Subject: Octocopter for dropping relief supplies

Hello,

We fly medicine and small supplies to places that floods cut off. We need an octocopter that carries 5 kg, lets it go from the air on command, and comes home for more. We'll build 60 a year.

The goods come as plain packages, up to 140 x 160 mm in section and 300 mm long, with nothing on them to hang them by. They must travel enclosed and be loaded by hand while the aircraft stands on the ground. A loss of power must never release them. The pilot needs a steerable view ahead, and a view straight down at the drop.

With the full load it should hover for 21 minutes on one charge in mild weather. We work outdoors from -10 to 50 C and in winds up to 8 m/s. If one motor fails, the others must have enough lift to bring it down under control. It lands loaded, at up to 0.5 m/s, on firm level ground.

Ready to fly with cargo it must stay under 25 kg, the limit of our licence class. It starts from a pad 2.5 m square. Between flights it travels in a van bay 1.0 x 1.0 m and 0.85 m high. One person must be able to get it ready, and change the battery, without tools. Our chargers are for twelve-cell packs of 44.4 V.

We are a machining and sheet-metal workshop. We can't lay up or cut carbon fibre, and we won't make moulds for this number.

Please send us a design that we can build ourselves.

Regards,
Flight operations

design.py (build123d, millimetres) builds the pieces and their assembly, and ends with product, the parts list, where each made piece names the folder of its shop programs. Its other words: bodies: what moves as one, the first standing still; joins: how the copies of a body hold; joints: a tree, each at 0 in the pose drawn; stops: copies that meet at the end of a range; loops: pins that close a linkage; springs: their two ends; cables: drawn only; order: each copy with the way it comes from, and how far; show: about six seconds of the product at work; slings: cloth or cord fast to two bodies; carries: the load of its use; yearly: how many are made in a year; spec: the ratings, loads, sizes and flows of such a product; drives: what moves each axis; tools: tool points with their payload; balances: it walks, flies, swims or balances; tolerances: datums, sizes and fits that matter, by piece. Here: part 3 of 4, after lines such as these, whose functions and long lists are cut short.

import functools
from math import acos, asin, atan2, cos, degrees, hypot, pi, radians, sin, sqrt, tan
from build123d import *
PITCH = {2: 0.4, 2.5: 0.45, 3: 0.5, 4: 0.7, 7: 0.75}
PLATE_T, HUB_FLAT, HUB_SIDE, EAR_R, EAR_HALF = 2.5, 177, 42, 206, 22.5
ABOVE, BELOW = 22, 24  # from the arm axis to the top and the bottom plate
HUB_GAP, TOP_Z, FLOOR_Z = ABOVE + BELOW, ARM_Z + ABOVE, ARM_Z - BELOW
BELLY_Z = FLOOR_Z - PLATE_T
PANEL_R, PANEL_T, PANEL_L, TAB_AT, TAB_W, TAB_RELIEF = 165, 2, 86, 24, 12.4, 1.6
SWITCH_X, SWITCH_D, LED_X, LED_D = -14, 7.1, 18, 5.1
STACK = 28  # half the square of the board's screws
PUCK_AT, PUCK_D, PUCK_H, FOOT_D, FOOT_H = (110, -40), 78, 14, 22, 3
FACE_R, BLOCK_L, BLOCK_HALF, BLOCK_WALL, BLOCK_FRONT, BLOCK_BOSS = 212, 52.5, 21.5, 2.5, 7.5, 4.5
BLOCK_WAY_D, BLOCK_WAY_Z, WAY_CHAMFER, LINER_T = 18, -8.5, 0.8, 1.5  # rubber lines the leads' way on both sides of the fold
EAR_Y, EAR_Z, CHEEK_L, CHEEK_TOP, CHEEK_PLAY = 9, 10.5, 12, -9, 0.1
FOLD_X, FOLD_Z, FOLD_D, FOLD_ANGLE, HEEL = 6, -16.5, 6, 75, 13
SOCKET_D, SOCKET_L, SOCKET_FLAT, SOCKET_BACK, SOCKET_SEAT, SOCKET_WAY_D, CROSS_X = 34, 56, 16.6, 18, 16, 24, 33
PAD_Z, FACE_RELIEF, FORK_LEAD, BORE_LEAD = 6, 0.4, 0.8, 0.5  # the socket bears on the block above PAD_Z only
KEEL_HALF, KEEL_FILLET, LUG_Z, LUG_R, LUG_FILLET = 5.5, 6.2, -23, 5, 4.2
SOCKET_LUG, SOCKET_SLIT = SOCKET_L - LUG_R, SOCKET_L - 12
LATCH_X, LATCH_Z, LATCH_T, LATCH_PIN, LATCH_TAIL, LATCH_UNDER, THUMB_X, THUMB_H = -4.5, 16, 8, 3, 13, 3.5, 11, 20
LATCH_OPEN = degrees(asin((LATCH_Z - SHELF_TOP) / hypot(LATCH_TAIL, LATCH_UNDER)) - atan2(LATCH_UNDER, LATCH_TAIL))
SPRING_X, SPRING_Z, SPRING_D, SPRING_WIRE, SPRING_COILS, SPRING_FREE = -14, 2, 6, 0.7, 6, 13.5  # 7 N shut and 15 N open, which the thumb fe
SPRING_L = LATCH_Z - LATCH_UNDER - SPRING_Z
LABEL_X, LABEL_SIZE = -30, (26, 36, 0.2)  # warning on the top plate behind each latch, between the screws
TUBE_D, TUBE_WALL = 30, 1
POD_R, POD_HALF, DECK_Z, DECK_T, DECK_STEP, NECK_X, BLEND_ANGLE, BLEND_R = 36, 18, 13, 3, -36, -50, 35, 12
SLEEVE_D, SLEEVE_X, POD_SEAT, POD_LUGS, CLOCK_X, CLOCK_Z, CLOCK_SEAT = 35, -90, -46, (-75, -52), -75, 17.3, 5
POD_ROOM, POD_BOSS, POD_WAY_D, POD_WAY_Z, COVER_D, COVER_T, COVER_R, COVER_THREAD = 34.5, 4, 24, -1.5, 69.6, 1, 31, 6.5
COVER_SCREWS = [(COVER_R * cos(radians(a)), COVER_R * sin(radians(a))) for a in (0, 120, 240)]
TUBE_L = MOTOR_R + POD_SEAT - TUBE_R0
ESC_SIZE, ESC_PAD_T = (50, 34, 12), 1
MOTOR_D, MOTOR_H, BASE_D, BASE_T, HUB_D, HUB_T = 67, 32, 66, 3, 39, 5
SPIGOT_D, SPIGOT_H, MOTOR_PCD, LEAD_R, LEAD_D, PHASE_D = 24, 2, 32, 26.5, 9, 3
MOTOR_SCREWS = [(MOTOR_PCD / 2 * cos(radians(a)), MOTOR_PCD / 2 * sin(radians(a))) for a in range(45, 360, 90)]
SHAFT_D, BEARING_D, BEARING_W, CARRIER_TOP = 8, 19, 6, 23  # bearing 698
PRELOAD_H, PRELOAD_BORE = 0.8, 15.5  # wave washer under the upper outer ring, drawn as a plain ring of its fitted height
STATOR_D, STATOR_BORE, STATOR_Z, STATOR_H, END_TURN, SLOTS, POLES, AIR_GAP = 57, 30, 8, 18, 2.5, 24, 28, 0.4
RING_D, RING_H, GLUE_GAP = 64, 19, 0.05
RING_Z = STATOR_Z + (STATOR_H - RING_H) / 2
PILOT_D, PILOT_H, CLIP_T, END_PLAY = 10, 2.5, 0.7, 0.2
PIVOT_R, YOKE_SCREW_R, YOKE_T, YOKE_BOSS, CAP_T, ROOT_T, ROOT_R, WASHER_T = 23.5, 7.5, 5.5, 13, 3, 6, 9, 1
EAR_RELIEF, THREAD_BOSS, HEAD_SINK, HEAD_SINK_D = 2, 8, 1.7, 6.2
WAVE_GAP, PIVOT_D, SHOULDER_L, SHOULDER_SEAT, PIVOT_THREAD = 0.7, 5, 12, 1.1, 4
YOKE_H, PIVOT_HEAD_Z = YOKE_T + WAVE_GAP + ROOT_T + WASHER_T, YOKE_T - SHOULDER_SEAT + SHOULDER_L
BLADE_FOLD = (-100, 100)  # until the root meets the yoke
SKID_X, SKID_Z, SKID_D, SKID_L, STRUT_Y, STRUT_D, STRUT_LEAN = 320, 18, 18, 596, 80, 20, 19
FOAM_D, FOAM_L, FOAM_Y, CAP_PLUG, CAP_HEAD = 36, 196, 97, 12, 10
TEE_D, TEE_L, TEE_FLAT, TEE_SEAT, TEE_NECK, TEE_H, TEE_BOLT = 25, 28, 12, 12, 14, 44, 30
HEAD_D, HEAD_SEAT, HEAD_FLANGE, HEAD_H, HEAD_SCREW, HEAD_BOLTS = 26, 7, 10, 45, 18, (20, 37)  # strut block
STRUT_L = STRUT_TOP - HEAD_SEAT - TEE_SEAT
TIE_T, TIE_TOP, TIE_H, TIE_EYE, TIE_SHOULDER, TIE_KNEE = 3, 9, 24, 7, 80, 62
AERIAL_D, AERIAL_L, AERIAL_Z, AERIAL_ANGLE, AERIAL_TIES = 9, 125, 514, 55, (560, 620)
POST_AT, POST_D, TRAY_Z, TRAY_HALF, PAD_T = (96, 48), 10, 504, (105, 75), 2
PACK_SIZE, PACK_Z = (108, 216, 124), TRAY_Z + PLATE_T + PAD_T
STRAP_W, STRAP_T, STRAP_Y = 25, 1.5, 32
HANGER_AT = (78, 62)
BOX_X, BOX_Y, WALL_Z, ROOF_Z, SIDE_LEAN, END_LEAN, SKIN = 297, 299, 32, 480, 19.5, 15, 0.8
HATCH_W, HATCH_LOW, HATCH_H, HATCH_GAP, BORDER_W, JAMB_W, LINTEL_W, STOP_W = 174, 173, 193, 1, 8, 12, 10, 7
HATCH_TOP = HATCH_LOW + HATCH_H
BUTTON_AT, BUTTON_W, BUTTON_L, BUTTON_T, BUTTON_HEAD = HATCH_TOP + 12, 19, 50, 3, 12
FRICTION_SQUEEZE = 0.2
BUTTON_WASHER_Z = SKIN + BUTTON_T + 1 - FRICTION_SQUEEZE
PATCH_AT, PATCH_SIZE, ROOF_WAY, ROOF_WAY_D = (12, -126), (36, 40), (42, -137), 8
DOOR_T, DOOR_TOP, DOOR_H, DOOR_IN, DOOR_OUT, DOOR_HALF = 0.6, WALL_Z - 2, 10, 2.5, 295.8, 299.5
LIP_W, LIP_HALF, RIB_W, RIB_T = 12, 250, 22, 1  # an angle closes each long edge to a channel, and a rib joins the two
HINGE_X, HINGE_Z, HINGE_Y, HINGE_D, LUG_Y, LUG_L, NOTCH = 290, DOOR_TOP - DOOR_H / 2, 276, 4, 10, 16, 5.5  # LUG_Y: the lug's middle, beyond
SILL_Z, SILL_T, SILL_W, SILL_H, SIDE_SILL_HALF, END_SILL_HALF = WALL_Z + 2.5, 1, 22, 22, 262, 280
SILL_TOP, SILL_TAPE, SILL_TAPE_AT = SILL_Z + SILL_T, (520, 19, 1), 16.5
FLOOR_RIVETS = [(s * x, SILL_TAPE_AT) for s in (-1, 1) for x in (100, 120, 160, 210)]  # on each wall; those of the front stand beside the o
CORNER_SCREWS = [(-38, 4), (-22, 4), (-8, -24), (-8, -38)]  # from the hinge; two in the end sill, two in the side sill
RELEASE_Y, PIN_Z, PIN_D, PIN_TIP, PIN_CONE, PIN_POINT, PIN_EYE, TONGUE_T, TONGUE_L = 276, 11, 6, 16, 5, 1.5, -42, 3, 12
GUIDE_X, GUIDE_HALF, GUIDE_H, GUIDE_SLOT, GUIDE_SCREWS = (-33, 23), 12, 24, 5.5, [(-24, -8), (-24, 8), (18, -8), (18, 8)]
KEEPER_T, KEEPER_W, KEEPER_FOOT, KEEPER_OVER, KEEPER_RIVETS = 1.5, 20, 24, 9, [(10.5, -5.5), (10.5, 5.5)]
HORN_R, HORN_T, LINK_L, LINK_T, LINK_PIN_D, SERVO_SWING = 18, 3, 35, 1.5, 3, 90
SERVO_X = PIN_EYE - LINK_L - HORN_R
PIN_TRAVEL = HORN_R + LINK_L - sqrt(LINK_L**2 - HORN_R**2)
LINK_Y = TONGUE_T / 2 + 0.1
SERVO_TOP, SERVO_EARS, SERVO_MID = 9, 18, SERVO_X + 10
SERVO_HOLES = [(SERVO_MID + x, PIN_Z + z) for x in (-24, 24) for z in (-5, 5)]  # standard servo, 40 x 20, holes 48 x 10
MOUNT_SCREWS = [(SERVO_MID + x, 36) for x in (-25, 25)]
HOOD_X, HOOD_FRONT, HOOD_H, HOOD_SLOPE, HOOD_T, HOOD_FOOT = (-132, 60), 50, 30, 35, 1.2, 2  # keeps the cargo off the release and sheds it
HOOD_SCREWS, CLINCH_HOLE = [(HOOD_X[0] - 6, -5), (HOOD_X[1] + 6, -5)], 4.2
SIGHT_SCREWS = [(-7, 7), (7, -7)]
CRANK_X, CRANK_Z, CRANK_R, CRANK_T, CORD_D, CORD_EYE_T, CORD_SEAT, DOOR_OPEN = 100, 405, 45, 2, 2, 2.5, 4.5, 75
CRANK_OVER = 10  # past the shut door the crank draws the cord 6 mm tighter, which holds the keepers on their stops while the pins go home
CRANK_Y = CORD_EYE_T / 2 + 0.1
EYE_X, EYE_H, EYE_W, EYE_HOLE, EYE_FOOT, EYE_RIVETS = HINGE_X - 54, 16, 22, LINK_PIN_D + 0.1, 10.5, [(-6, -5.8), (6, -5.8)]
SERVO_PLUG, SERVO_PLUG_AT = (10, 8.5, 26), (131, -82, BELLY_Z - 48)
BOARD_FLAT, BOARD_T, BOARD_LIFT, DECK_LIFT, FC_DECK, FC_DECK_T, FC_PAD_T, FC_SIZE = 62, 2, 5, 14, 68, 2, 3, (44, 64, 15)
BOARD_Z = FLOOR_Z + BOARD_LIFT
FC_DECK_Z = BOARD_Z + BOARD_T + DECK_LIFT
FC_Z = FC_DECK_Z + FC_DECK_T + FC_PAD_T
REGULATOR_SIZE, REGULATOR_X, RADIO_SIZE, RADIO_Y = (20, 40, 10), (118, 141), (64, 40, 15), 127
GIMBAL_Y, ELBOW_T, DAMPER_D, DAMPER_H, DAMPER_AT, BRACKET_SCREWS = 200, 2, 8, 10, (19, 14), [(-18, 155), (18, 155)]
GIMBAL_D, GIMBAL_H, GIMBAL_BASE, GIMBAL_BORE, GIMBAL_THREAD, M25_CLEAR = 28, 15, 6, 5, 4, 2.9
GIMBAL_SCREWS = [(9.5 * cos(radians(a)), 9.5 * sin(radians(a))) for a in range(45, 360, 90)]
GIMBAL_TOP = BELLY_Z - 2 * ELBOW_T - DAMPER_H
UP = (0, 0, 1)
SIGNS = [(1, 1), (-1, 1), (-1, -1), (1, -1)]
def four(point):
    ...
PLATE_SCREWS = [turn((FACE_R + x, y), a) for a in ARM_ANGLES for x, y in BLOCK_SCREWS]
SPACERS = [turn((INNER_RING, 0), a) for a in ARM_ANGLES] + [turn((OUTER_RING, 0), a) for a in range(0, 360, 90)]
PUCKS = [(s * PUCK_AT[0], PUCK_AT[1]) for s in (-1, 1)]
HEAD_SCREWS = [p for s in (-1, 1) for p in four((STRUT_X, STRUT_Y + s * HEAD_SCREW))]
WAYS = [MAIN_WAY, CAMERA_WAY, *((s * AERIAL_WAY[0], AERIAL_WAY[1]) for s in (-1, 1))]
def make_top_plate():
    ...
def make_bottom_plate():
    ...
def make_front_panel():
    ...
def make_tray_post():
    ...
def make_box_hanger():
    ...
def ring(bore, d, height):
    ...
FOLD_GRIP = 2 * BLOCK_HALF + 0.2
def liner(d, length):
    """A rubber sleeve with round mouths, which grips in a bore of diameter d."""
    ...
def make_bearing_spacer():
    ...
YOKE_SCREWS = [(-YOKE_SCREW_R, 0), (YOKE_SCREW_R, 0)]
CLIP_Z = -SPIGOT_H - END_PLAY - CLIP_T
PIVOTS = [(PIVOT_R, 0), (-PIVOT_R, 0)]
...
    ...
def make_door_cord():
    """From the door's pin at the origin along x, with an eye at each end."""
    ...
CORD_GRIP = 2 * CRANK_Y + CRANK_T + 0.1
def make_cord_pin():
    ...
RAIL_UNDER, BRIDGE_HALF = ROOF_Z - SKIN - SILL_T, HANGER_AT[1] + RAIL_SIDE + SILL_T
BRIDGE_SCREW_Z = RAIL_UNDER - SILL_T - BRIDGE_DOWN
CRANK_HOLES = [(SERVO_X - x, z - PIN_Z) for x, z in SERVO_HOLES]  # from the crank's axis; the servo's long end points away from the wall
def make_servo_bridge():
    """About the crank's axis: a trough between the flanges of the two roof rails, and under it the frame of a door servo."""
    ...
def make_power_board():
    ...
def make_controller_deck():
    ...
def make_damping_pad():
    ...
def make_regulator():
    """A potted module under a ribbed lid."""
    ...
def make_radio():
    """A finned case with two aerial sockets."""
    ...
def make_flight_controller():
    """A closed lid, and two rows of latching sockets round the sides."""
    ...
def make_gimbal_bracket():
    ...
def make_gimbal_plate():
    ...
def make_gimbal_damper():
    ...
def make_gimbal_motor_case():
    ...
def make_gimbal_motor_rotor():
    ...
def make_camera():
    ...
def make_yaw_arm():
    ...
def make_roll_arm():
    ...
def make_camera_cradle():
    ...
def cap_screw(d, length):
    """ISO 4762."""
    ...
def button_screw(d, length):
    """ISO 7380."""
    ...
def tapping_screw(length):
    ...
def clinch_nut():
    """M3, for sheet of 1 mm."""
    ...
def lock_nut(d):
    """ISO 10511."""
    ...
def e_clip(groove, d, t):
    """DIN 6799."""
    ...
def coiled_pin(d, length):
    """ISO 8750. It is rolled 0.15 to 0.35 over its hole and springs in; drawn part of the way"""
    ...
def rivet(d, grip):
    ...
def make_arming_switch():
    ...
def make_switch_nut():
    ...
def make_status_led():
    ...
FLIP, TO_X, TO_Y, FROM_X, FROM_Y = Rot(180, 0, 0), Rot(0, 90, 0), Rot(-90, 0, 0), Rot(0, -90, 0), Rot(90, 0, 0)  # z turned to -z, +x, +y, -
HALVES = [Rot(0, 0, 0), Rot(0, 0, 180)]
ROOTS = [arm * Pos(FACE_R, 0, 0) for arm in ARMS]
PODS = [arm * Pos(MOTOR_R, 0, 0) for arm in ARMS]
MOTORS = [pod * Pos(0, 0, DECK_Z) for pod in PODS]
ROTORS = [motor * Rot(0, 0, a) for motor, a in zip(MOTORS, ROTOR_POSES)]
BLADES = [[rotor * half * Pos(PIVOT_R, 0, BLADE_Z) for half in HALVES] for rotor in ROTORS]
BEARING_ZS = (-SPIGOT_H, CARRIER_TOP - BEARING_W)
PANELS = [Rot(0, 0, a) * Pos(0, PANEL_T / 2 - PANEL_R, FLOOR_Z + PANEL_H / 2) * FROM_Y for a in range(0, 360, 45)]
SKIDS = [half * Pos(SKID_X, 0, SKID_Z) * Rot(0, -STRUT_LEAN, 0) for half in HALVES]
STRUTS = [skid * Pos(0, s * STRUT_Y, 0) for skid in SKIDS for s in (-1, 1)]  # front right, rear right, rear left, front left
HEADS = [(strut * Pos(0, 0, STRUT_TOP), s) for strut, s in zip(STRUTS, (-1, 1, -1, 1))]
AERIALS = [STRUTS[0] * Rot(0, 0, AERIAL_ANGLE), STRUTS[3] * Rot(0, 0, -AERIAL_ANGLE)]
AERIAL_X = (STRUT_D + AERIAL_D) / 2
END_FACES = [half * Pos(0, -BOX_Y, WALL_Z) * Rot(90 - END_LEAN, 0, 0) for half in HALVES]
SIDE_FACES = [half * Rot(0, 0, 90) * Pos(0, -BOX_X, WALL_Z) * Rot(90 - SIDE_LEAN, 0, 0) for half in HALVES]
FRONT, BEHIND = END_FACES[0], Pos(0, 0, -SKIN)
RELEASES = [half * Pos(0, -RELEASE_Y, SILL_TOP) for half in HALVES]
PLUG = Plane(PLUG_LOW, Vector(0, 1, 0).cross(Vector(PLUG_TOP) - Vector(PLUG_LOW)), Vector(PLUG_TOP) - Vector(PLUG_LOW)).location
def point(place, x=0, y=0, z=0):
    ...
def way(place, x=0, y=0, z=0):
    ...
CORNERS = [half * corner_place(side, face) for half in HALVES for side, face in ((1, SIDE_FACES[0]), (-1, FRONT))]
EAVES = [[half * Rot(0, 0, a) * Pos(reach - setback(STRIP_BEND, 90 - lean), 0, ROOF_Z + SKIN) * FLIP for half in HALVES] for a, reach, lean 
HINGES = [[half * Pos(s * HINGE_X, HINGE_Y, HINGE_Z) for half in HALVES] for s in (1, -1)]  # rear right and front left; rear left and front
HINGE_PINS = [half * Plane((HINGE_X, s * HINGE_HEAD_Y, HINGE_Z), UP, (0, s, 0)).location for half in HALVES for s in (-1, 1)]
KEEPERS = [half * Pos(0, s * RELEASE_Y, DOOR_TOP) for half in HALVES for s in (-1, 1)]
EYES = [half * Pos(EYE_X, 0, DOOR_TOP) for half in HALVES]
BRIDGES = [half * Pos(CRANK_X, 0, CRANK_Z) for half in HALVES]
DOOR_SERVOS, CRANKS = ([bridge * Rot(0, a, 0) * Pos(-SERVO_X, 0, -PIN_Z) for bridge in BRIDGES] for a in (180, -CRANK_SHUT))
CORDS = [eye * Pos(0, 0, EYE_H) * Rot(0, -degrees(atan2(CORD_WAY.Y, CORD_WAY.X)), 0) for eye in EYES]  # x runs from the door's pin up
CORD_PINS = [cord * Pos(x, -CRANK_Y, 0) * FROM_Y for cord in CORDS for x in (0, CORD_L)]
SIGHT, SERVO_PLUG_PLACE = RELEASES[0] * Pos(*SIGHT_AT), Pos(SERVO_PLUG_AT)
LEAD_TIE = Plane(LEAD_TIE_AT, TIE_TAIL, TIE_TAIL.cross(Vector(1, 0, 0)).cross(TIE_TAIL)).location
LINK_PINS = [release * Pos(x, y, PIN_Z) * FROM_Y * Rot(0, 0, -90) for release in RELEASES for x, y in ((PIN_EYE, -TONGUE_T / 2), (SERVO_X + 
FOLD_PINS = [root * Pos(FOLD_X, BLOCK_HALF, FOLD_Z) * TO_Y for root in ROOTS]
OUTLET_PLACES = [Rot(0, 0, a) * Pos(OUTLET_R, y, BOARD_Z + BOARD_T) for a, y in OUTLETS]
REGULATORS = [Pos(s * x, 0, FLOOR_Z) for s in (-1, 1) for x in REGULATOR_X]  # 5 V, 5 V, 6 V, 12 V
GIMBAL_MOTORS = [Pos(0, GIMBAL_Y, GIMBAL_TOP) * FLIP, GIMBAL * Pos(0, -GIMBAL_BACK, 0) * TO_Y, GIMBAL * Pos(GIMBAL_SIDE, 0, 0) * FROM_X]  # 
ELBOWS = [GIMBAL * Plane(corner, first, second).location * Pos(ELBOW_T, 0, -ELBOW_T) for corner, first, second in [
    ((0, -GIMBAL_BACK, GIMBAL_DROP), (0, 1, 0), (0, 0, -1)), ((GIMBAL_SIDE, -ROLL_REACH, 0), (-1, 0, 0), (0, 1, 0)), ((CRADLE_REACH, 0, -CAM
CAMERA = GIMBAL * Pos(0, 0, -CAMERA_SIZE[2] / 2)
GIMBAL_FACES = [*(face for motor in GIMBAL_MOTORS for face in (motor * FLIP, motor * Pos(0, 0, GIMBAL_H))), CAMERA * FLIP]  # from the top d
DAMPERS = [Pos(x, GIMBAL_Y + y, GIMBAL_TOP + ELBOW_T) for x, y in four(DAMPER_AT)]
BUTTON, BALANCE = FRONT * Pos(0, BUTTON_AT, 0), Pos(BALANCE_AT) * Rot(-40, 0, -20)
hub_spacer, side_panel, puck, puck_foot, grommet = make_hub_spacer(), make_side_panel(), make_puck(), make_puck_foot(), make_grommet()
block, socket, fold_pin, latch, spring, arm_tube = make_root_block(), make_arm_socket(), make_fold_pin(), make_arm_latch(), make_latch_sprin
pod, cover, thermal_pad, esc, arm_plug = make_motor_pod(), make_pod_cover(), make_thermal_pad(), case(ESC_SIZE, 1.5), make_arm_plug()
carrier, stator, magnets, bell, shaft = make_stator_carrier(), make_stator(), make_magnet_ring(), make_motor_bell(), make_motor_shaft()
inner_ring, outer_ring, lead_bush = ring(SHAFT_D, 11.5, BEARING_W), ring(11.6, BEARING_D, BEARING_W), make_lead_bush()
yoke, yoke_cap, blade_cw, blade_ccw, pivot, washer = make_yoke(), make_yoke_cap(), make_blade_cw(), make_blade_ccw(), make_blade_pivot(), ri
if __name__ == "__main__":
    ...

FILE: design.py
    wave_washer, preload_washer, bearing_spacer = ring(5.3, 10, WAVE_GAP), ring(PRELOAD_BORE, BEARING_D - 0.3, PRELOAD_H), make_bearing_spacer()
    block_liner, socket_liner = liner(BLOCK_WAY_D, BLOCK_FRONT), liner(SOCKET_WAY_D, SOCKET_SEAT - 1)
    strut, skid, sleeve, skid_cap, tee, strut_block, tie = make_strut(), make_skid(), make_skid_sleeve(), make_skid_cap(), make_skid_tee(), make_strut_block(), make_strut_tie()
    aerial, cable_tie, post, hanger, cross_strap = make_aerial(), make_cable_tie(), make_tray_post(), make_box_hanger(), make_strap(PACK_SIZE[0], 0)
    side_wall, corner_strip, end_eaves, side_eaves = make_side_wall(), make_corner_strip(), make_end_eaves_strip(), make_side_eaves_strip()
    end_hem, side_hem, jamb, rail, side_sill, end_sill = make_end_hem_strip(), make_side_hem_strip(), make_jamb_strip(), make_roof_rail(), make_side_sill(), make_end_sill()
    door, hinge_pin, hood, keeper, guide, release_pin = make_floor_door(), make_hinge_pin(), make_release_hood(), make_door_keeper(), make_pin_guide(), make_release_pin()
    link, link_pin, servo, horn, mount = make_release_link(), make_link_pin(), make_servo_case(), servo_output(HORN_R, HORN_Y, HORN_T), make_servo_mount()
    bridge, crank, door_cord, cord_pin, door_horn = make_servo_bridge(), servo_output(CRANK_R, CRANK_Y, CRANK_T), make_door_cord(), make_cord_pin(), make_door_horn()
    regulator, board_spacer, deck_spacer, sill_tape = make_regulator(), ring(3.2, 6, BOARD_LIFT), ring(3.2, 6, DECK_LIFT), riveted(slab(*SILL_TAPE, 0.5), Pos(0, -SILL_TAPE_AT, SKIN + SILL_TAPE[2]))
    damper, gimbal_case, gimbal_rotor, gimbal_screw = make_gimbal_damper(), make_gimbal_motor_case(), make_gimbal_motor_rotor(), button_screw(2.5, 5)
    rib, door_angle, eye_rivet, cap_2 = make_door_rib(), make_door_angle(), rivet(3, CRANK_T + DOOR_T + RIB_T), cap_screw(2, 4)
    floor_rivet, label = rivet(3, SKIN + SILL_TAPE[2] + SILL_T), slab(*LABEL_SIZE, 2)
    cap_3 = {n: cap_screw(3, n) for n in (8, 10, 12, 40)}
    button_3 = {n: button_screw(3, n) for n in (5, 6, 10, 12, 20, 30)}
    button_4, post_screw, tie_bolt, tapping, hood_nut = button_screw(4, 10), button_screw(4, 12), cap_screw(4, 35), tapping_screw(9.5), clinch_nut()
    nut_3, nut_4, latch_dowel, keeper_rivet = lock_nut(3), lock_nut(4), coiled_pin(LATCH_PIN, 2 * EAR_Y), rivet(3, KEEPER_T + DOOR_T)
    link_clip, hinge_clip, fold_clip, shaft_clip = e_clip(2.3, 6, 0.6), e_clip(3.2, 7, 0.6), e_clip(5, 11, CLIP_T), e_clip(6, 12, CLIP_T)
    assembly = Compound(children=[
        Pos(0, 0, BELLY_Z) * make_bottom_plate(),  # Bottom plate-1
        Pos(0, 0, TOP_Z) * make_top_plate(),  # Top plate-1
        PANELS[0] * make_front_panel(),  # Front panel-1
        *[place * side_panel for place in PANELS[1:]],  # Side panel
        PANELS[0] * Pos(SWITCH_X, 0, 0) * make_arming_switch(),  # Arming switch-1
        PANELS[0] * Pos(SWITCH_X, 0, PANEL_T) * make_switch_nut(),  # Switch nut-1
        PANELS[0] * Pos(LED_X, 0, -1) * make_status_led(),  # Status LED-1
        *[Pos(*p, FLOOR_Z) * hub_spacer for p in SPACERS],  # Hub spacer
        *[Pos(*p, TOP_Z + PLATE_T) * cap_3[10] for p in PLATE_SCREWS + SPACERS],  # Top plate screw, thread lock
        *[Pos(*p, BELLY_Z) * FLIP * cap_3[10] for p in PLATE_SCREWS + SPACERS],  # Bottom plate screw, thread lock
        *[Pos(*p, BELLY_Z) * grommet for p in WAYS],  # Grommet
        *[Pos(*p, TOP_Z + PLATE_T) * puck_foot for p in PUCKS],  # Puck foot
        *[Pos(*p, TOP_Z + PLATE_T + FOOT_H) * puck for p in PUCKS],  # GNSS puck
        *[Pos(*p, TOP_Z) * FLIP * cap_3[10] for p in PUCKS],  # Puck screw, nylon patch
        *[root * Pos(LABEL_X, 0, ABOVE + PLATE_T) * label for root in ROOTS],  # Warning label
        *[Pos(*p, FLOOR_Z) * board_spacer for p in four((STACK, STACK))],  # Board spacer
        Pos(0, 0, BOARD_Z) * make_power_board(),  # Power board-1
        *[place * arm_plug for place in OUTLET_PLACES],  # Arm plug
        *[Pos(*p, BOARD_Z + BOARD_T) * deck_spacer for p in four((STACK, STACK))],  # Deck spacer
        Pos(0, 0, FC_DECK_Z) * make_controller_deck(),  # Controller deck-1
        *[Pos(*p, FC_DECK_Z + FC_DECK_T) * button_3[30] for p in four((STACK, STACK))],  # Stack screw
        *[Pos(*p, BELLY_Z) * FLIP * nut_3 for p in four((STACK, STACK))],  # Stack nut
        Pos(0, 0, FC_Z - FC_PAD_T) * make_damping_pad(),  # Damping pad-1
        Pos(0, 0, FC_Z) * make_flight_controller(),  # Flight controller-1
        *[place * regulator for place in REGULATORS[:2]],  # Controller regulator
        REGULATORS[2] * regulator,  # Servo regulator-1
        REGULATORS[3] * regulator,  # Radio regulator-1
        Pos(0, RADIO_Y, FLOOR_Z) * make_radio(),  # Radio-1
        Pos(0, 0, BELLY_Z - ELBOW_T) * make_gimbal_bracket(),  # Gimbal bracket-1
        *[Pos(*p, FLOOR_Z) * button_3[10] for p in BRACKET_SCREWS],  # Bracket screw
        *[Pos(*p, BELLY_Z - ELBOW_T) * FLIP * nut_3 for p in BRACKET_SCREWS],  # Bracket nut
        *[place * damper for place in DAMPERS],  # Gimbal damper
        *[place * end * button_3[5] for end in (Pos(0, 0, -ELBOW_T) * FLIP, Pos(0, 0, DAMPER_H + ELBOW_T)) for place in DAMPERS],  # Damper screw, thread lock
        Pos(0, GIMBAL_Y, GIMBAL_TOP) * make_gimbal_plate(),  # Gimbal plate-1
        *[place * gimbal_case for place in GIMBAL_MOTORS],  # Gimbal motor case
        *[place * gimbal_rotor for place in GIMBAL_MOTORS],  # Gimbal motor rotor
        ELBOWS[0] * make_yaw_arm(),  # Yaw arm-1
        ELBOWS[1] * make_roll_arm(),  # Roll arm-1
        ELBOWS[2] * make_camera_cradle(),  # Camera cradle-1
        CAMERA * make_camera(),  # Camera-1
        *[face * Pos(*p, ELBOW_T) * gimbal_screw for face in GIMBAL_FACES for p in GIMBAL_SCREWS],  # Gimbal screw, thread lock
        *[root * block for root in ROOTS],  # Root block
        *[root * socket for root in ROOTS],  # Arm socket
        *[root * Pos(0, 0, BLOCK_WAY_Z) * FROM_X * block_liner for root in ROOTS],  # Block liner
        *[root * Pos(FACE_RELIEF, 0, 0) * TO_X * socket_liner for root in ROOTS],  # Socket liner
        *[place * fold_pin for place in FOLD_PINS],  # Fold pin
        *[place * Pos(0, 0, -FOLD_GRIP - CLIP_T) * fold_clip for place in FOLD_PINS],  # Fold clip
        *[root * Pos(LATCH_X, 0, LATCH_Z) * FROM_Y * latch for root in ROOTS],  # Arm latch
        *[root * Pos(LATCH_X, -EAR_Y, LATCH_Z) * TO_Y * latch_dowel for root in ROOTS],  # Latch dowel
        *[root * Pos(SPRING_X, 0, SPRING_Z) * spring for root in ROOTS],  # Latch spring
        *[root * Pos(SOCKET_SEAT, 0, 0) * TO_X * arm_tube for root in ROOTS],  # Arm tube
        *[root * Pos(CROSS_X, SOCKET_FLAT, 0) * TO_Y * cap_3[40] for root in ROOTS],  # Cross bolt
        *[root * Pos(CROSS_X, -SOCKET_FLAT, 0) * FROM_Y * nut_3 for root in ROOTS],  # Cross nut
        *[root * Pos(SOCKET_LUG, KEEL_HALF, LUG_Z) * TO_Y * cap_3[12] for root in ROOTS],  # Socket pinch screw, thread lock
        *[place * pod for place in PODS],  # Motor pod
        *[place * Pos(x, KEEL_HALF, LUG_Z) * TO_Y * cap_3[12] for place in PODS for x in POD_LUGS],  # Pod pinch screw, thread lock
        *[place * Pos(CLOCK_X, 0, CLOCK_Z) * cap_2 for place in PODS],  # Clocking screw, thread lock
        *[place * Pos(0, 0, -POD_HALF) * cover for place in PODS],  # Pod cover
        *[place * Pos(*p, -POD_HALF) * FLIP * button_3[6] for place in PODS for p in COVER_SCREWS],  # Cover screw, thread lock
        *[place * Pos(0, 0, COVER_T - POD_HALF) * thermal_pad for place in PODS],  # Thermal pad
        *[place * Pos(0, 0, COVER_T + ESC_PAD_T - POD_HALF) * esc for place in PODS],  # Speed controller
        *[motor * carrier for motor in MOTORS],  # Stator carrier
        *[motor * Pos(*p, -DECK_T) * FLIP * cap_3[8] for motor in MOTORS for p in MOTOR_SCREWS],  # Motor screw, thread lock
        *[motor * Pos(-LEAD_R, 0, -DECK_T) * lead_bush for motor in MOTORS],  # Lead bush
        *[motor * Pos(0, 0, STATOR_Z) * stator for motor in MOTORS],  # Motor stator
        *[motor * Pos(0, 0, z) * outer_ring for motor in MOTORS for z in BEARING_ZS],  # Bearing outer ring
        *[motor * Pos(0, 0, z) * inner_ring for motor in MOTORS for z in BEARING_ZS],  # Bearing inner ring
        *[motor * Pos(0, 0, BEARING_ZS[0] + BEARING_W) * bearing_spacer for motor in MOTORS],  # Bearing spacer
        *[motor * Pos(0, 0, BEARING_ZS[1] - PRELOAD_H) * preload_washer for motor in MOTORS],  # Preload washer
        *[rotor * bell for rotor in ROTORS],  # Motor bell
        *[rotor * Pos(0, 0, RING_Z) * magnets for rotor in ROTORS],  # Motor magnet ring
        *[rotor * shaft for rotor in ROTORS],  # Motor shaft
        *[rotor * Pos(0, 0, CLIP_Z) * shaft_clip for rotor in ROTORS],  # Shaft clip
        *[rotor * Pos(0, 0, MOTOR_H) * yoke for rotor in ROTORS],  # Propeller yoke
        *[rotor * Pos(0, 0, MOTOR_H + YOKE_H) * yoke_cap for rotor in ROTORS],  # Yoke cap
        *[rotor * Pos(*p, MOTOR_H + YOKE_H + CAP_T - HEAD_SINK) * button_3[20] for rotor in ROTORS for p in YOKE_SCREWS],  # Yoke screw, thread lock
        *[rotor * Pos(*p, MOTOR_H + PIVOT_HEAD_Z) * pivot for rotor in ROTORS for p in PIVOTS],  # Blade pivot screw, thread lock
        *[place * Pos(0, 0, ROOT_T / 2) * washer for pair in BLADES for place in pair],  # Blade washer
        *[place * Pos(0, 0, -ROOT_T / 2 - WAVE_GAP) * wave_washer for pair in BLADES for place in pair],  # Blade wave washer
        *[place * blade_cw for pair in BLADES[0::2] for place in pair],  # Propeller blade CW
        *[place * blade_ccw for pair in BLADES[1::2] for place in pair],  # Propeller blade CCW
        *[place * strut_block for place, s in HEADS],  # Strut block
        *[Pos(*p, FLOOR_Z) * button_4 for p in HEAD_SCREWS],  # Strut block screw, thread lock
        *[place * Pos(0, 0, TEE_SEAT) * strut for place in STRUTS],  # Strut
        *[half * Pos(0, -STRUT_Y - TEE_FLAT, BELLY_Z) * FROM_Y * tie for half in HALVES],  # Strut tie
        *[place * Pos(0, s * (TEE_FLAT + TIE_T), -z) * Rot(-90 * s, 0, 0) * tie_bolt for place, s in HEADS for z in HEAD_BOLTS],  # Tie bolt
        *[place * Pos(0, -s * TEE_FLAT, -z) * Rot(90 * s, 0, 0) * nut_4 for place, s in HEADS for z in HEAD_BOLTS],  # Tie nut
        *[place * tee for place in STRUTS],  # Skid tee
        *[place * Pos(-TEE_FLAT, 0, z) * FROM_X * button_3[30] for place in STRUTS for z in (0, TEE_BOLT)],  # Tee bolt
        *[place * Pos(TEE_FLAT, 0, z) * TO_X * nut_3 for place in STRUTS for z in (0, TEE_BOLT)],  # Tee nut
        *[place * Pos(0, -SKID_L / 2, 0) * TO_Y * skid for place in SKIDS],  # Skid
        *[place * half * Pos(0, FOAM_Y, 0) * TO_Y * sleeve for place in SKIDS for half in HALVES],  # Skid sleeve
        *[place * half * Pos(0, SKID_L / 2, 0) * TO_Y * skid_cap for place in SKIDS for half in HALVES],  # Skid cap
        *[place * Pos(AERIAL_X, 0, AERIAL_Z) * aerial for place in AERIALS],  # Aerial
        *[place * Pos(0, 0, z) * cable_tie for place in AERIALS for z in AERIAL_TIES],  # Cable tie
        *[Pos(*p, TRAY_Z + PLATE_T) * post for p in four(POST_AT)],  # Tray post
        *[Pos(*p, FLOOR_Z) * post_screw for p in four(POST_AT)],  # Upper post screw, thread lock
        *[Pos(*p, TRAY_Z) * FLIP * button_4 for p in four(POST_AT)],  # Lower post screw, thread lock
        Pos(0, 0, TRAY_Z) * make_battery_tray(),  # Battery tray-1
        Pos(0, 0, TRAY_Z + PLATE_T) * make_battery_pad(),  # Battery pad-1
        Pos(0, 0, PACK_Z) * case(PACK_SIZE, 5),  # Battery pack-1
        *[Pos(0, s * STRAP_Y, TRAY_Z) * cross_strap for s in (-1, 1)],  # Cross strap
        Pos(0, 0, TRAY_Z) * Rot(0, 0, 90) * make_strap(PACK_SIZE[1], STRAP_T),  # Long strap-1
        PLUG * make_main_plug(),  # Main plug-1
        LEAD_TIE * make_lead_tie(),  # Lead tie-1
        BALANCE * case((24, 6, 22), 0.8),  # Balance plug-1
        *[Pos(*p, ROOF_Z) * hanger for p in four(HANGER_AT)],  # Box hanger
        *[Pos(*p, TRAY_Z + PLATE_T) * button_4 for p in four(HANGER_AT)],  # Upper hanger screw, thread lock
        *[Pos(*p, RAIL_UNDER) * FLIP * button_4 for p in four(HANGER_AT)],  # Lower hanger screw, nylon patch
        Pos(0, 0, ROOF_Z - SKIN) * make_roof(),  # Roof-1
        *[half * Pos(0, HANGER_AT[1], RAIL_UNDER) * rail for half in HALVES],  # Roof rail
        Pos(*PATCH_AT, ROOF_Z) * make_lead_patch(),  # Lead patch-1
        FRONT * BEHIND * make_front_wall(),  # Front wall-1
        END_FACES[1] * BEHIND * make_rear_wall(),  # Rear wall-1
        *[face * BEHIND * side_wall for face in SIDE_FACES],  # Side wall
        *[place * corner_strip for place in CORNERS],  # Corner strip
        *[place * end_eaves for place in EAVES[0]],  # End eaves strip
        *[place * side_eaves for place in EAVES[1]],  # Side eaves strip
        *[face * end_hem for face in END_FACES],  # End hem strip
        *[face * side_hem for face in SIDE_FACES],  # Side hem strip
        FRONT * Pos(0, HATCH_LOW + HATCH_H / 2, -SKIN) * make_hatch(),  # Hatch-1
        FRONT * make_hatch_border(),  # Hatch border-1
        FRONT * BEHIND * BEHIND * make_hatch_stop(),  # Hatch stop-1
        FRONT * Pos(0, HATCH_LOW - HATCH_GAP / 2, 0) * make_hinge_tape(),  # Hinge tape-1
        *[FRONT * Pos(s * (OPENING + JAMB_W / 2), HATCH_TOP - (HATCH_H - 22) / 2, 0) * jamb for s in (-1, 1)],  # Jamb strip
        FRONT * make_lintel_strip(),  # Lintel strip-1
        BUTTON * Pos(0, 0, SKIN) * make_turn_button(),  # Turn button-1
        BUTTON * Pos(0, 0, SKIN + BUTTON_T - FRICTION_SQUEEZE) * ring(3, 7, 1),  # Friction washer-1
        *[BUTTON * Pos(0, 0, z) * ring(3.2, 7, 0.5) for z in (BUTTON_WASHER_Z, -2 * SKIN - 0.5)],  # Button washer
        BUTTON * Pos(0, 0, BUTTON_WASHER_Z + 0.5) * button_3[12],  # Button screw-1
        BUTTON * Pos(0, 0, -2 * SKIN - 0.5) * FLIP * nut_3,  # Button nut-1
        *[face * Pos(0, SILL_TAPE_AT, -SKIN - SILL_TAPE[2]) * sill_tape for pair in zip(END_FACES, SIDE_FACES) for face in pair],  # Sill tape
        *[face * Pos(*p) * floor_rivet for pair in zip(END_FACES, SIDE_FACES) for face in pair for p in FLOOR_RIVETS],  # Floor rivet
        *[half * Pos(0, 0, SILL_Z) * side_sill for half in HALVES],  # Side sill
        *[release * Pos(0, 0, -SILL_T) * end_sill for release in RELEASES],  # End sill
        *[place * make_hinge_block_right() for place in HINGES[0]],  # Hinge block right
        *[place * make_hinge_block_left() for place in HINGES[1]],  # Hinge block left
        *[Pos(sx * (HINGE_X + x), sy * (HINGE_Y + y), SILL_Z) * FLIP * tapping for sx, sy in SIGNS for x, y in CORNER_SCREWS],  # Corner screw
        *[half * Pos(0, 0, DOOR_TOP - DOOR_T) * door for half in HALVES],  # Floor door
        *[place * hinge_pin for place in HINGE_PINS],  # Hinge pin

        *[place * Pos(0, 0, -HINGE_GRIP - 0.6) * hinge_clip for place in HINGE_PINS],  # Hinge clip
        *[half * Pos(0, 0, DOOR_TOP - DOOR_T - RIB_T) * rib for half in HALVES],  # Door rib
        *[half * Pos(x, 0, DOOR_TOP - DOOR_H) * way_in * door_angle for half in HALVES for x, way_in in zip((DOOR_IN + DOOR_T, DOOR_OUT - DOOR_T), HALVES)],  # Door angle
        *[place * keeper for place in KEEPERS],  # Door keeper
        *[place * Pos(*p, KEEPER_T) * keeper_rivet for place in KEEPERS for p in KEEPER_RIVETS],  # Keeper rivet
        *[place * door_horn for place in EYES],  # Door horn
        *[place * Pos(*p, CRANK_T) * eye_rivet for place in EYES for p in EYE_RIVETS],  # Rib rivet
        *[place * bridge for place in BRIDGES],  # Servo bridge
        *[half * Pos(x, BRIDGE_HALF + SILL_T, BRIDGE_SCREW_Z) * TO_Y * tapping for half in HALVES for x in BRIDGE_SCREWS],  # Bridge screw
        *[place * servo for place in DOOR_SERVOS],  # Door servo case
        *[place * crank for place in CRANKS],  # Door servo output
        *[place * Pos(x, SERVO_EARS, z) * FROM_Y * tapping for place in BRIDGES for x, z in CRANK_HOLES],  # Door servo screw
        *[place * FROM_Y * door_cord for place in CORDS],  # Door cord
        *[place * cord_pin for place in CORD_PINS],  # Cord pin
        *[place * Pos(0, 0, -CORD_GRIP - 0.6) * link_clip for place in CORD_PINS],  # Cord clip
        SERVO_PLUG_PLACE * case(SERVO_PLUG, 0.4),  # Servo plug-1
        *[release * guide for release in RELEASES],  # Pin guide
        *[release * mount for release in RELEASES],  # Servo mount
        *[release * Pos(*p, -SILL_T) * FLIP * tapping for release in RELEASES for p in GUIDE_SCREWS + MOUNT_SCREWS],  # Release screw
        *[release * servo for release in RELEASES],  # Servo case
        *[release * horn for release in RELEASES],  # Servo output
        *[release * Pos(x, SERVO_EARS, z) * FROM_Y * tapping for release in RELEASES for x, z in SERVO_HOLES],  # Servo screw
        *[release * Pos(0, 0, PIN_Z) * TO_X * release_pin for release in RELEASES],  # Release pin
        *[release * Pos(PIN_EYE - LINK_L / 2, LINK_Y, PIN_Z) * TO_Y * link for release in RELEASES],  # Release link
        *[place * link_pin for place in LINK_PINS],  # Link pin
        *[place * Pos(0, 0, -LINK_GRIP - 0.6) * link_clip for place in LINK_PINS],  # Link clip
        SIGHT * make_drop_camera(),  # Drop camera-1
        *[SIGHT * Pos(*p, -SILL_T) * FLIP * cap_2 for p in SIGHT_SCREWS],  # Drop camera screw, nylon patch
        *[release * hood for release in RELEASES],  # Release hood
        *[release * Pos(*p, -SILL_T) * FLIP * hood_nut for release in RELEASES for p in HOOD_SCREWS],  # Hood nut
        *[release * Pos(*p, HOOD_FOOT) * button_3[6] for release in RELEASES for p in HOOD_SCREWS],  # Hood screw, nylon patch
    ])


# ================================================================ The product

BLACK_ALLOY, BLACK_SHEET, BLUE, WHITE, BRIGHT = "#15181b anodised", "#141c21 plastic", "#0868d0 plastic", "white plastic", "aluminium"
LAMINATE, AL_6061, AL_7075, AL_5052, STAINLESS, ACETAL = "phenolic laminate", "aluminium 6061-T6", "aluminium 7075-T6", "aluminium 5052-H32", "stainless steel 303", "acetal (POM)"
MADE = [
    (LAMINATE, BLACK_SHEET, ["Top plate", "Bottom plate", "Front panel", "Side panel", "Controller deck", "Battery tray", "Gimbal bracket", "Gimbal plate"]),
    (AL_6061, BLACK_ALLOY, ["Hub spacer", "Root block", "Arm socket", "Motor pod", "Stator carrier", "Puck foot", "Strut block", "Strut tie", "Skid tee", "Tray post", "Box hanger"]),
    (AL_6061, BRIGHT, ["Bearing spacer"]),
    (AL_7075, BLACK_ALLOY, ["Motor bell"]),
    (AL_7075, BRIGHT, ["Arm latch", "Propeller yoke", "Yoke cap", "Release link"]),
    (AL_5052, BLACK_ALLOY, ["Pod cover", "Yaw arm", "Roll arm", "Camera cradle"]),
    (AL_5052, BRIGHT, ["Roof rail", "Side sill", "End sill", "Door keeper", "Door horn", "Door rib", "Door angle"]),
    (AL_5052, "white paint", ["Floor door"]),
    (STAINLESS, "stainless steel", ["Fold pin", "Motor shaft", "Release pin", "Link pin", "Hinge pin", "Cord pin"]),
    ("stainless steel 304", "stainless steel", ["Latch spring"]),
    (ACETAL, WHITE, ["Turn button", "Pin guide"]),
    ("ASA", BLUE, ["Roof", "Front wall", "Rear wall", "Side wall", "Hatch"]),
    ("ASA", WHITE, ["Corner strip", "End eaves strip", "Side eaves strip", "End hem strip", "Side hem strip", "Hatch border", "Hatch stop", "Jamb strip", "Lintel strip", "Lead patch"]),
    ("foam", "#2c3236 foam", ["Skid sleeve", "Battery pad", "Damping pad"]),
    ("PA12", "dark grey plastic", ["Hinge block right", "Hinge block left", "Servo mount", "Servo bridge", "Release hood", "Skid cap"]),
    ("FR4", "black plastic", ["Power board"]),
]
STANDARD = {
    "ISO4762 M2x4": ["Clocking screw, thread lock", "Drop camera screw, nylon patch"],
    "ISO4762 M3x8": ["Motor screw, thread lock"],
    "ISO4762 M3x10": ["Top plate screw, thread lock", "Bottom plate screw, thread lock", "Puck screw, nylon patch"],
    "ISO4762 M3x12": ["Socket pinch screw, thread lock", "Pod pinch screw, thread lock"],
    "ISO4762 M4x35": ["Tie bolt"],
    "ISO7380 M2.5x5": ["Gimbal screw, thread lock"],
    "ISO7380 M3x5": ["Damper screw, thread lock"],
    "ISO7380 M3x10": ["Bracket screw"],
    "ISO7380 M3x6": ["Cover screw, thread lock", "Hood screw, nylon patch"],
    "ISO7380 M3x12": ["Button screw"],
    "ISO7380 M3x20": ["Yoke screw, thread lock"],
    "ISO7380 M3x30": ["Tee bolt", "Stack screw"],
    "ISO4762 M3x40": ["Cross bolt"],
    "ISO7380 M4x10": ["Strut block screw, thread lock", "Lower post screw, thread lock", "Upper hanger screw, thread lock", "Lower hanger screw, nylon patch"],
    "ISO7380 M4x12": ["Upper post screw, thread lock"],
    "ISO10511 M3": ["Stack nut", "Cross nut", "Tee nut", "Button nut", "Bracket nut"],
    "ISO10511 M4": ["Tie nut"],
    "CLINCH M3": ["Hood nut"],
    "TAPPING 2.9x9.5": ["Corner screw", "Release screw", "Servo screw", "Bridge screw", "Door servo screw"],
    "DIN6799 2.3": ["Link clip", "Cord clip"],
    "DIN6799 3.2": ["Hinge clip"],
    "DIN6799 5": ["Fold clip"],
    "DIN6799 6": ["Shaft clip"],
    "ISO7089 M3": ["Button washer"],
    "RIVET 3x2.1": ["Keeper rivet"],
    "RIVET 3x2.8": ["Floor rivet"],
    "RIVET 3x3.6": ["Rib rivet"],
    "BEARING 698": ["Bearing outer ring", "Bearing inner ring"],
    "LED 5": ["Status LED"],
}


def unit(name, finish, grams, **more):
    return {"bought": name, "finish": finish, "grams": grams, **more}


def thread(male, d, start, end):
    return [{"male": male, "d": d, "pitch": PITCH[d], "from": list(start), "to": list(end)}]


MOTOR = f"frameless brushless outrunner motor {RING_D} x {RING_H}, stack {STATOR_D} x {STATOR_H}, 24 slots, 28 poles, 150 rpm/V, 44.4 V, phase current 24 A lasting and 35 A peak"
GIMBAL_MOTOR = "hollow-shaft gimbal motor 28 x 15 with encoder, driver and eight-way slip ring, 12 V, 0.08 N m"
SERVO = "standard metal-gear serial-bus servo with potentiometer and horn, 6 V, 2 N m"
DOOR_SERVO = "standard steel-gear serial-bus servo with potentiometer and 45 arm, 6 V, 3 N m"
CARBON = 1.55e-3  # grams a cubic millimetre


def carbon_tube(d, length):
    grams = round(CARBON * pi * (d - TUBE_WALL) * TUBE_WALL * length)
    return unit(f"roll-wrapped carbon tube {d} x {d - 2 * TUBE_WALL}, supplied {length:.0f} long and cross-drilled", BLACK_SHEET, grams, material="carbon fibre")


pieces = {
    **{name: {"folder": name.lower().replace(" ", "_"), "material": material, "finish": finish} for material, finish, names in MADE for name in names},
    **{name: {"bought": size, **({"finish": "stainless steel"} if name.startswith(("Top plate", "Yoke", "Button")) else {})} for size, names in STANDARD.items() for name in names},
    "Arm tube": carbon_tube(TUBE_D, TUBE_L),
    "Strut": carbon_tube(STRUT_D, STRUT_L),
    "Skid": carbon_tube(SKID_D, SKID_L),
    **{f"Propeller blade {hand}": unit(f"folding carbon propeller blade 22 x 8 inch {hand}, flanged steel bush in its root, one of a balanced pair, 6000 rpm", "#1b252b plastic", 26, material="carbon fibre") for hand in ("CW", "CCW")},
    "Blade washer": unit("PTFE washer 5.3 x 10 x 1", WHITE, 0.12, material="PTFE"),
    "Blade wave washer": unit("light spring wave washer 5.3 x 10, 1.4 high when free, 40 N at 0.7", "stainless steel", 0.07, material="stainless spring steel 301"),
    "Preload washer": unit("bearing preload wave washer for a 19 bore, 1.6 high when free, 25 N at 0.8", "stainless steel", 0.15, material="stainless spring steel 301"),
    "Block liner": unit("rubber cable sleeve for an 18 hole", "black rubber", 0.7, material="rubber EPDM"),
    "Socket liner": unit("rubber cable sleeve for a 24 hole", "black rubber", 1.9, material="rubber EPDM"),
    "Motor stator": unit(MOTOR, "copper", 204),
    "Motor magnet ring": unit(MOTOR, "steel", 76),
    "Thermal pad": unit("double-sided thermal tape 46 x 30 x 1", "grey plastic", 2),
    "Speed controller": unit("potted brushless speed controller, 80 V 60 A, with settable limits for phase and supply current", "black plastic", 45),
    "Flight controller": unit("cased flight controller with two gyro sets, two 5 V inputs and side-entry sockets, 2 W", "dark grey plastic", 55),
    "GNSS puck": unit("GNSS receiver and compass puck, 5 V", WHITE, 45, threads=thread(False, 3, (0, 0, 0), (0, 0, 7))),
    "Arming switch": unit("push-button switch with M7 x 0.75 neck, 5 V", "black plastic", 3, threads=thread(True, 7, (0, 0, 6), (0, 0, 0))),
    "Switch nut": unit("panel nut M7 x 0.75", "steel", 0.6, threads=thread(False, 7, (0, 0, 0), (0, 0, 2))),
    "Radio": unit("2.4 GHz control, telemetry and video air unit with two camera inputs, 12 V 6 W", "#39424a paint", 70),
    "Aerial": unit("2.4 GHz dipole aerial with coaxial lead", "black plastic", 12),
    "Controller regulator": unit("step-down regulator module, 80 V to 5 V 3 A", "black plastic", 16),
    "Servo regulator": unit("step-down regulator module, 80 V to 6 V 10 A", "black plastic", 22),
    "Radio regulator": unit("step-down regulator module, 80 V to 12 V 2 A", "black plastic", 16),
    "Battery pack": unit("semi-solid lithium battery pack 12S 44.4 V 30 Ah, 5 C lasting and 10 C peak, with protection board, 150 A fuse and thermistor", "#59615f plastic", 5200),
    "Main plug": unit("keyed anti-spark plug and socket with 7 mm contacts, 150 A lasting and 250 A peak", "#f2d018 plastic", 38),
    "Lead tie": unit("hook-and-loop cable tie 8 x 100", "white fabric", 0.6, material="fabric"),
    "Servo plug": unit("latching six-way plug and socket, 10 A", "black plastic", 5),
    "Latch dowel": unit("coiled pin ISO 8750 3 x 18", "stainless steel", 0.6, material="stainless steel 420"),
    "Balance plug": unit("two-row balance plug, 14 ways", WHITE, 3),
    "Arm plug": unit("XT30PW socket and plug, 30 A", "#f2c418 plastic", 3),  # every mated pair is one piece; only the socket is soldered
    "Cross strap": unit("hook-and-loop battery strap 25 x 550", "black fabric", 12, material="fabric"),
    "Long strap": unit("hook-and-loop battery strap 25 x 800", "#5a7391 fabric", 17, material="fabric"),
    "Cable tie": unit("cable tie 3.6 x 140", "black plastic", 0.5, material="PA6", flexible=True),
    "Grommet": unit("rubber grommet for a 22 hole", "black rubber", 1.5, material="rubber EPDM"),
    "Lead bush": unit("rubber cable bush for a 9 hole", "black rubber", 0.2, material="rubber EPDM"),
    "Friction washer": unit("rubber washer 3 x 7 x 1", "black rubber", 0.05, material="rubber EPDM"),
    "Sill tape": unit("double-sided acrylic foam tape 19 x 1", "grey plastic", 7, material="foam"),
    "Gimbal damper": unit("rubber vibration bobbin 8 x 10, M3 both ends", "black rubber", 1.5, threads=thread(False, 3, (0, 0, 0), (0, 0, 4)) + thread(False, 3, (0, 0, DAMPER_H), (0, 0, DAMPER_H - 4))),
    "Gimbal motor case": unit(GIMBAL_MOTOR, "black paint", 20, threads=[t for p in GIMBAL_SCREWS for t in thread(False, 2.5, (*p, 0), (*p, GIMBAL_THREAD))]),
    "Gimbal motor rotor": unit(GIMBAL_MOTOR, "#39424a paint", 16, threads=[t for p in GIMBAL_SCREWS for t in thread(False, 2.5, (*p, GIMBAL_H), (*p, GIMBAL_H - GIMBAL_THREAD))]),
    "Camera": unit("4K video camera with gimbal controller and gyro set, 12 V 4 W", "black plastic", 60, threads=[t for p in GIMBAL_SCREWS for t in thread(False, 2.5, (*p, 0), (*p, GIMBAL_THREAD))]),
    "Hinge tape": unit("cloth-backed adhesive tape, 55 wide", WHITE, 3, material="PET", flexible=True),
    "Warning label": unit("self-adhesive outdoor warning label 26 x 36, crushing of hands", "#f2c418 plastic", 0.25, material="PET"),
    "Board spacer": unit("nylon spacer 3.2 x 6 x 5", WHITE, 0.15, material="PA6"),
    "Deck spacer": unit("nylon spacer 3.2 x 6 x 14", WHITE, 0.3, material="PA6"),
    "Blade pivot screw, thread lock": unit("low-head shoulder screw 5 x 12, M4", "stainless steel", 3, material="stainless steel 304", threads=thread(True, 4, (0, 0, -SHOULDER_L), (0, 0, -SHOULDER_L - PIVOT_THREAD))),
    "Drop camera": unit("cased wide-angle video camera 19 x 19, 12 V 1 W", "black plastic", 9, threads=[t for p in SIGHT_SCREWS for t in thread(False, 2, (*p, 0), (*p, 4))]),
    "Door cord": unit(f"braided polyester cord 2 mm, 800 N, with two spliced eyes {CORD_L:.0f} apart", WHITE, 1.5, material="fabric"),
    "Door servo case": unit(DOOR_SERVO, "black plastic", 60),
    "Door servo output": unit(DOOR_SERVO, "#b8302a paint", 7),
    "Servo case": unit(SERVO, "black plastic", 56),
    "Servo output": unit(SERVO, "#b8302a paint", 5),
}


def copies(name, count, group=0):
    """The names of count copies; group picks the second, third ... such lot."""
    return [f"{name}-{group * count + k + 1}" for k in range(count)]


def put(names, source=None, travel=40, **more):
    names = [names] if isinstance(names, str) else names
    return {"put": names, **({"from": list(source), "travel": travel} if source else {}), **more}


def aside(name, steps):
    return {"group": name, "steps": steps}


DOWN = (0, 0, -1)
bodies, joins, joints, stops, springs, drives, loops, slings = {"frame": []}, [], [], [], [], [], [], []
root_steps, arm_steps, propeller_steps = [], [], []

for k, (root, motor, rotor) in enumerate(zip(ROOTS, MOTORS, ROTORS)):
    n, out, left, right = k + 1, way(root, 1), way(root, 0, 1), way(root, 0, -1)
    one = lambda name: f"{name}-{n}"
    some = lambda name, count: copies(name, count, k)
    blades = copies("Propeller blade CCW" if k % 2 else "Propeller blade CW", 2, k // 2)
    washers, waves, outer, inner = some("Blade washer", 2), some("Blade wave washer", 2), some("Bearing outer ring", 2), some("Bearing inner ring", 2)
    arm, lock, spin = f"arm {n}", f"arm latch {n}", f"rotor {n}"
    bodies[arm] = [*map(one, ["Arm socket", "Socket liner", "Arm tube", "Cross bolt", "Cross nut", "Socket pinch screw, thread lock", "Motor pod", "Clocking screw, thread lock", "Pod cover",
                              "Thermal pad", "Speed controller", "Stator carrier", "Preload washer", "Lead bush", "Motor stator"]),
                   *some("Pod pinch screw, thread lock", 2), *some("Cover screw, thread lock", 3), *some("Motor screw, thread lock", 4), *outer]
    bodies[lock] = [one("Arm latch")]
    bodies[spin] = [*map(one, ["Motor bell", "Motor magnet ring", "Motor shaft", "Bearing spacer", "Shaft clip", "Propeller yoke", "Yoke cap"]), *inner, *washers, *waves,
                    *some("Yoke screw, thread lock", 2), *some("Blade pivot screw, thread lock", 2)]
    joins += [[one(a), one(b), how] for a, b, how in [
        ("Latch dowel", "Root block", "press"), ("Lead bush", "Motor pod", "press"), ("Block liner", "Root block", "press"), ("Socket liner", "Arm socket", "press"),
        ("Arm tube", "Arm socket", "clamp"), ("Arm tube", "Motor pod", "clamp"), ("Thermal pad", "Pod cover", "glue"),
        ("Speed controller", "Thermal pad", "glue"), ("Motor stator", "Stator carrier", "glue"), ("Motor magnet ring", "Motor bell", "glue"), ("Motor shaft", "Motor bell", "press")]]
    # The lower bearing takes the thrust, and retaining compound keeps its outer ring; the upper one floats on the wave washer. Only inner rings are pressed
    joins += [[outer[0], one("Stator carrier"), "glue"], *([name, one("Motor shaft"), "press"] for name in inner), [one("Arm plug"), "Power board-1", "solder"]]
    joints += [
        {"name": lock, "type": "hinge", "on": "frame", "moves": lock, "at": point(root, LATCH_X, 0, LATCH_Z), "axis": right, "range": [0, LATCH_OPEN]},
        {"name": f"fold {n}", "type": "hinge", "on": "frame", "moves": arm, "at": point(root, FOLD_X, 0, FOLD_Z), "axis": left, "range": [0, FOLD_ANGLE],
         "after": {lock: LATCH_OPEN}, "holds_by": [one("Arm latch"), one("Arm socket")]},  # latched when spread; lowered by hand, it lies on its stop
        {"name": spin, "type": "hinge", "on": arm, "moves": spin, "at": point(motor, 0, 0, STATOR_Z), "axis": [0, 0, 1]}]
    stops += [{"joint": lock, "at": 0, "between": [one("Arm latch"), one("Arm socket")]}, {"joint": lock, "at": LATCH_OPEN, "between": [one("Arm latch"), one("Root block")]},
              *({"joint": f"fold {n}", "at": at, "between": [one("Arm socket"), one("Root block")]} for at in (0, FOLD_ANGLE))]
    springs += [{"copy": one("Latch spring"), "from": ["frame", point(root, SPRING_X, 0, SPRING_Z)], "to": [lock, point(root, SPRING_X, 0, SPRING_Z + SPRING_L)]}]
    # 0.064 N m/A: 24 A lasting and 35 A at the peak in the phases; 5500 rpm
    drives += [{"joint": spin, "by": [one("Motor stator"), one("Motor magnet ring")], "rated": 1.5, "peak": 2.2, "speed": 33000, "brake": False}]
    for side, (blade, place) in enumerate(zip(blades, BLADES[k])):
        name = f"blade {n}{'ab'[side]}"
        bodies[name] = [blade]
        joints += [{"name": name, "type": "hinge", "on": spin, "moves": name, "at": point(place), "axis": [0, 0, 1 if k % 2 else -1], "range": list(BLADE_FOLD), "holds_by": [waves[side], blade]}]
        stops += [{"joint": name, "at": at, "between": [blade, one("Propeller yoke")]} for at in BLADE_FOLD]
    root_steps += [
        aside(f"root {n}", [put(one("Root block")), put(one("Block liner"), out), put(one("Arm socket"), out), put(one("Socket liner"), out, 70),
                            put(one("Fold pin"), left, 60), put(one("Fold clip"), way(root, -1), 70),
                            put(one("Latch spring"), UP), put(one("Arm latch"), UP), put(one("Latch dowel"), left)]),
        put(f"@root {n}", UP, 60)]
    arm_steps += [
        aside(f"bell {n}", [put(one("Motor bell")), put(one("Motor magnet ring"), DOWN), put(one("Motor shaft"), UP, 50), put([outer[1], inner[1]], DOWN), put(one("Bearing spacer"), DOWN)]),
        aside(f"motor {n}", [put(one("Stator carrier")), put(one("Motor stator"), UP), put(one("Preload washer"), UP), put(f"@bell {n}", UP, 50),
                             put([outer[0], inner[0]], DOWN), put(one("Shaft clip"), way(rotor, -1), 50)]),
        aside(f"controller {n}", [put(one("Pod cover")), put(one("Thermal pad"), UP), put(one("Speed controller"), UP)]),
        aside(f"pod {n}", [put(one("Motor pod")), put(f"@motor {n}", UP), put(some("Motor screw, thread lock", 4), DOWN, 50), put(one("Lead bush"), DOWN),
                           put(f"@controller {n}", DOWN), put(some("Cover screw, thread lock", 3), DOWN)]),
        put(one("Arm tube"), out, 60), put([one("Cross bolt"), one("Socket pinch screw, thread lock")], left, 50), put(one("Cross nut"), right, 20),
        put(f"@pod {n}", out, 60), put(one("Clocking screw, thread lock"), UP), put(some("Pod pinch screw, thread lock", 2), left)]
    propeller_steps += [
        aside(f"propeller {n}", [put(one("Propeller yoke")), put(waves, UP), put(blades, UP), put(washers, UP), put(one("Yoke cap"), UP),
                                 put(some("Blade pivot screw, thread lock", 2), UP)]),
        put(f"@propeller {n}", UP), put(some("Yoke screw, thread lock", 2), UP)]

# ---- The release at each end of the floor, and the two doors with their drives
drive_steps, release_steps, door_steps, bridge_steps, cord_steps = [], [], [], [], []
UNLATCHED = {"front servo": SERVO_SWING, "rear servo": SERVO_SWING}
for k, (release, half) in enumerate(zip(RELEASES, HALVES)):
    n, end, side, to_wall = k + 1, ("front", "rear")[k], ("right", "left")[k], way(release, 0, -1)
    one = lambda name: f"{name}-{n}"
    some = lambda name, count: copies(name, count, k)
    pins, clips, keepers, cord_pins, cord_clips = (some(name, 2) for name in ("Link pin", "Link clip", "Door keeper", "Cord pin", "Cord clip"))
    stiffeners, rivets = [one("Door rib"), *some("Door angle", 2)], some("Keeper rivet", 4) + some("Rib rivet", 2)
    servo_joint, link_joint, pin_joint = f"{end} servo", f"{end} link", f"{end} pin"
    door_joint, crank_joint = f"{side} door", f"{side} door servo"
    bodies.update({servo_joint: [one("Servo output"), pins[1], clips[1]], link_joint: [one("Release link")], pin_joint: [one("Release pin"), pins[0], clips[0]],
                   door_joint: [one("Floor door"), *stiffeners, *keepers, one("Door horn"), *rivets, cord_pins[0], cord_clips[0]],
                   crank_joint: [one("Door servo output"), cord_pins[1], cord_clips[1]]})
    joins += [*([name, one("Floor door"), "glue"] for name in stiffeners), *([name, one("End sill"), "press"] for name in some("Hood nut", 2)),
              *([one("Door cord"), name, "tie"] for name in cord_pins)]
    joints += [
        {"name": servo_joint, "type": "hinge", "on": "frame", "moves": servo_joint, "at": point(release, SERVO_X, SERVO_TOP, PIN_Z), "axis": to_wall, "range": [0, SERVO_SWING]},
        {"name": link_joint, "type": "hinge", "on": servo_joint, "moves": link_joint, "at": point(release, SERVO_X + HORN_R, LINK_Y, PIN_Z), "axis": to_wall},
        {"name": pin_joint, "type": "slide", "on": "frame", "moves": pin_joint, "at": point(release, GUIDE_X[0] / 2, 0, PIN_Z), "axis": way(release, -1), "range": [0, PIN_TRAVEL]},
        {"name": crank_joint, "type": "hinge", "on": "frame", "moves": crank_joint, "at": point(BRIDGES[k], 0, SERVO_TOP), "axis": way(half, 0, 1), "range": [-CRANK_OVER, CRANK_SWING]},
        {"name": door_joint, "type": "hinge", "on": "frame", "moves": door_joint, "at": point(half, HINGE_X, 0, HINGE_Z), "axis": to_wall, "range": [0, DOOR_OPEN],
         "lifted": True, "after": {crank_joint: CRANK_SWING, **UNLATCHED}, "holds_by": [one("Release pin"), keepers[0]]}]
    loops += [{"between": [link_joint, pin_joint], "at": point(release, PIN_EYE, LINK_Y, PIN_Z), "axis": to_wall}]
    slings += [[one("Door cord"), door_joint, crank_joint]]
    stops += [{"joint": door_joint, "at": 0, "between": [keepers[0], one("Pin guide")]}]
    drives += [{"joint": servo_joint, "by": [one("Servo case"), one("Servo output")], "rated": 0.7, "peak": 2.0, "speed": 300, "brake": False},
               {"joint": crank_joint, "by": [one("Door servo case"), one("Door servo output")], "rated": 1.0, "peak": 3.0, "speed": 300, "brake": False}]
    drive_steps += [
        aside(f"{end} servo", [put(one("Servo mount")), put([one("Servo case"), one("Servo output")], to_wall), put(some("Servo screw", 4), to_wall)]),
        put(some("Hood nut", 2), DOWN), put(f"@{end} servo", UP), put(one("Pin guide"), UP), put(some("Release screw", 6), DOWN)]
    door_steps += [
        aside(door_joint, [put(one("Floor door")), put(stiffeners[0], DOWN), put(stiffeners[1:], DOWN), put([*keepers, one("Door horn")], UP), put(rivets, UP)]),
        put(f"@{door_joint}", DOWN, 50), *(put(name, way(half, 0, s)) for name, s in zip(some("Hinge pin", 2), (-1, 1))), put(some("Hinge clip", 2), DOWN)]
    release_steps += [put(one("Release pin"), path=[way(release, -51), [0, 0, 50]]), put(one("Release link"), UP),
                      put(pins, path=[way(release, 0, -7.5), [0, 0, 50]]), put(clips, UP), put(one("Release hood"), way(release, 0, 1, 2), 80), put(some("Hood screw, nylon patch", 2), UP)]
    bridge_steps += [
        aside(crank_joint, [put(one("Servo bridge")), put([one("Door servo case"), one("Door servo output")], to_wall, 60), put(some("Door servo screw", 4), to_wall)]),
        put(f"@{crank_joint}", (0, -1, 0))]
    over_sill = [way(half, 0, -100), way(half, -10, 0, 22), way(half, 0, -220)]
    cord_steps += [put(one("Door cord"), path=over_sill), put(cord_pins, path=over_sill), put(cord_clips, path=[way(CORDS[k], -10), *over_sill])]

# ---- The gimbal's three axes, each carrying the next
gimbal_screws = lambda face: copies("Gimbal screw, thread lock", 4, face)
gimbal_steps = [put("Gimbal plate-1"), put(copies("Gimbal damper", 4), UP), put(copies("Damper screw, thread lock", 4), DOWN)]
GIMBAL_AXES = [("gimbal yaw", "Yaw arm-1", "Gimbal motor case-2", UP, [-120, 120]), ("gimbal roll", "Roll arm-1", "Gimbal motor case-3", (0, 1, 0), [-35, 35]),
               ("gimbal pitch", "Camera cradle-1", "Camera-1", (1, 0, 0), [-90, 25])]
for k, ((name, arm, carried, axis, reach), motor) in enumerate(zip(GIMBAL_AXES, GIMBAL_MOTORS)):
    halves, ahead = [f"Gimbal motor case-{k + 1}", f"Gimbal motor rotor-{k + 1}"], way(motor, z=1)
    bodies[name] = [halves[1], arm, carried, *gimbal_screws(2 * k + 1), *gimbal_screws(2 * k + 2)]
    joints += [{"name": name, "type": "hinge", "on": GIMBAL_AXES[k - 1][0] if k else "frame", "moves": name, "at": point(motor, z=GIMBAL_BASE + 2), "axis": list(axis), "range": reach}]
    drives += [{"joint": name, "by": halves, "rated": 0.04, "peak": 0.08, "speed": 90, "brake": False}]
    gimbal_steps += [put(halves, ahead, 20), put(gimbal_screws(2 * k), way(motor, z=-1), 20), put(arm, ahead, 20), put(gimbal_screws(2 * k + 1), ahead, 20)]
gimbal_steps += [put("Camera-1", (0, 1, 0), 60), put(gimbal_screws(6), DOWN)]

# ---- The loading hatch
OUTWARD, INWARD = way(FRONT, z=1), way(FRONT, z=-1)
bodies.update({"hatch": ["Hatch-1", "Hatch border-1"], "turn button": ["Turn button-1"]})
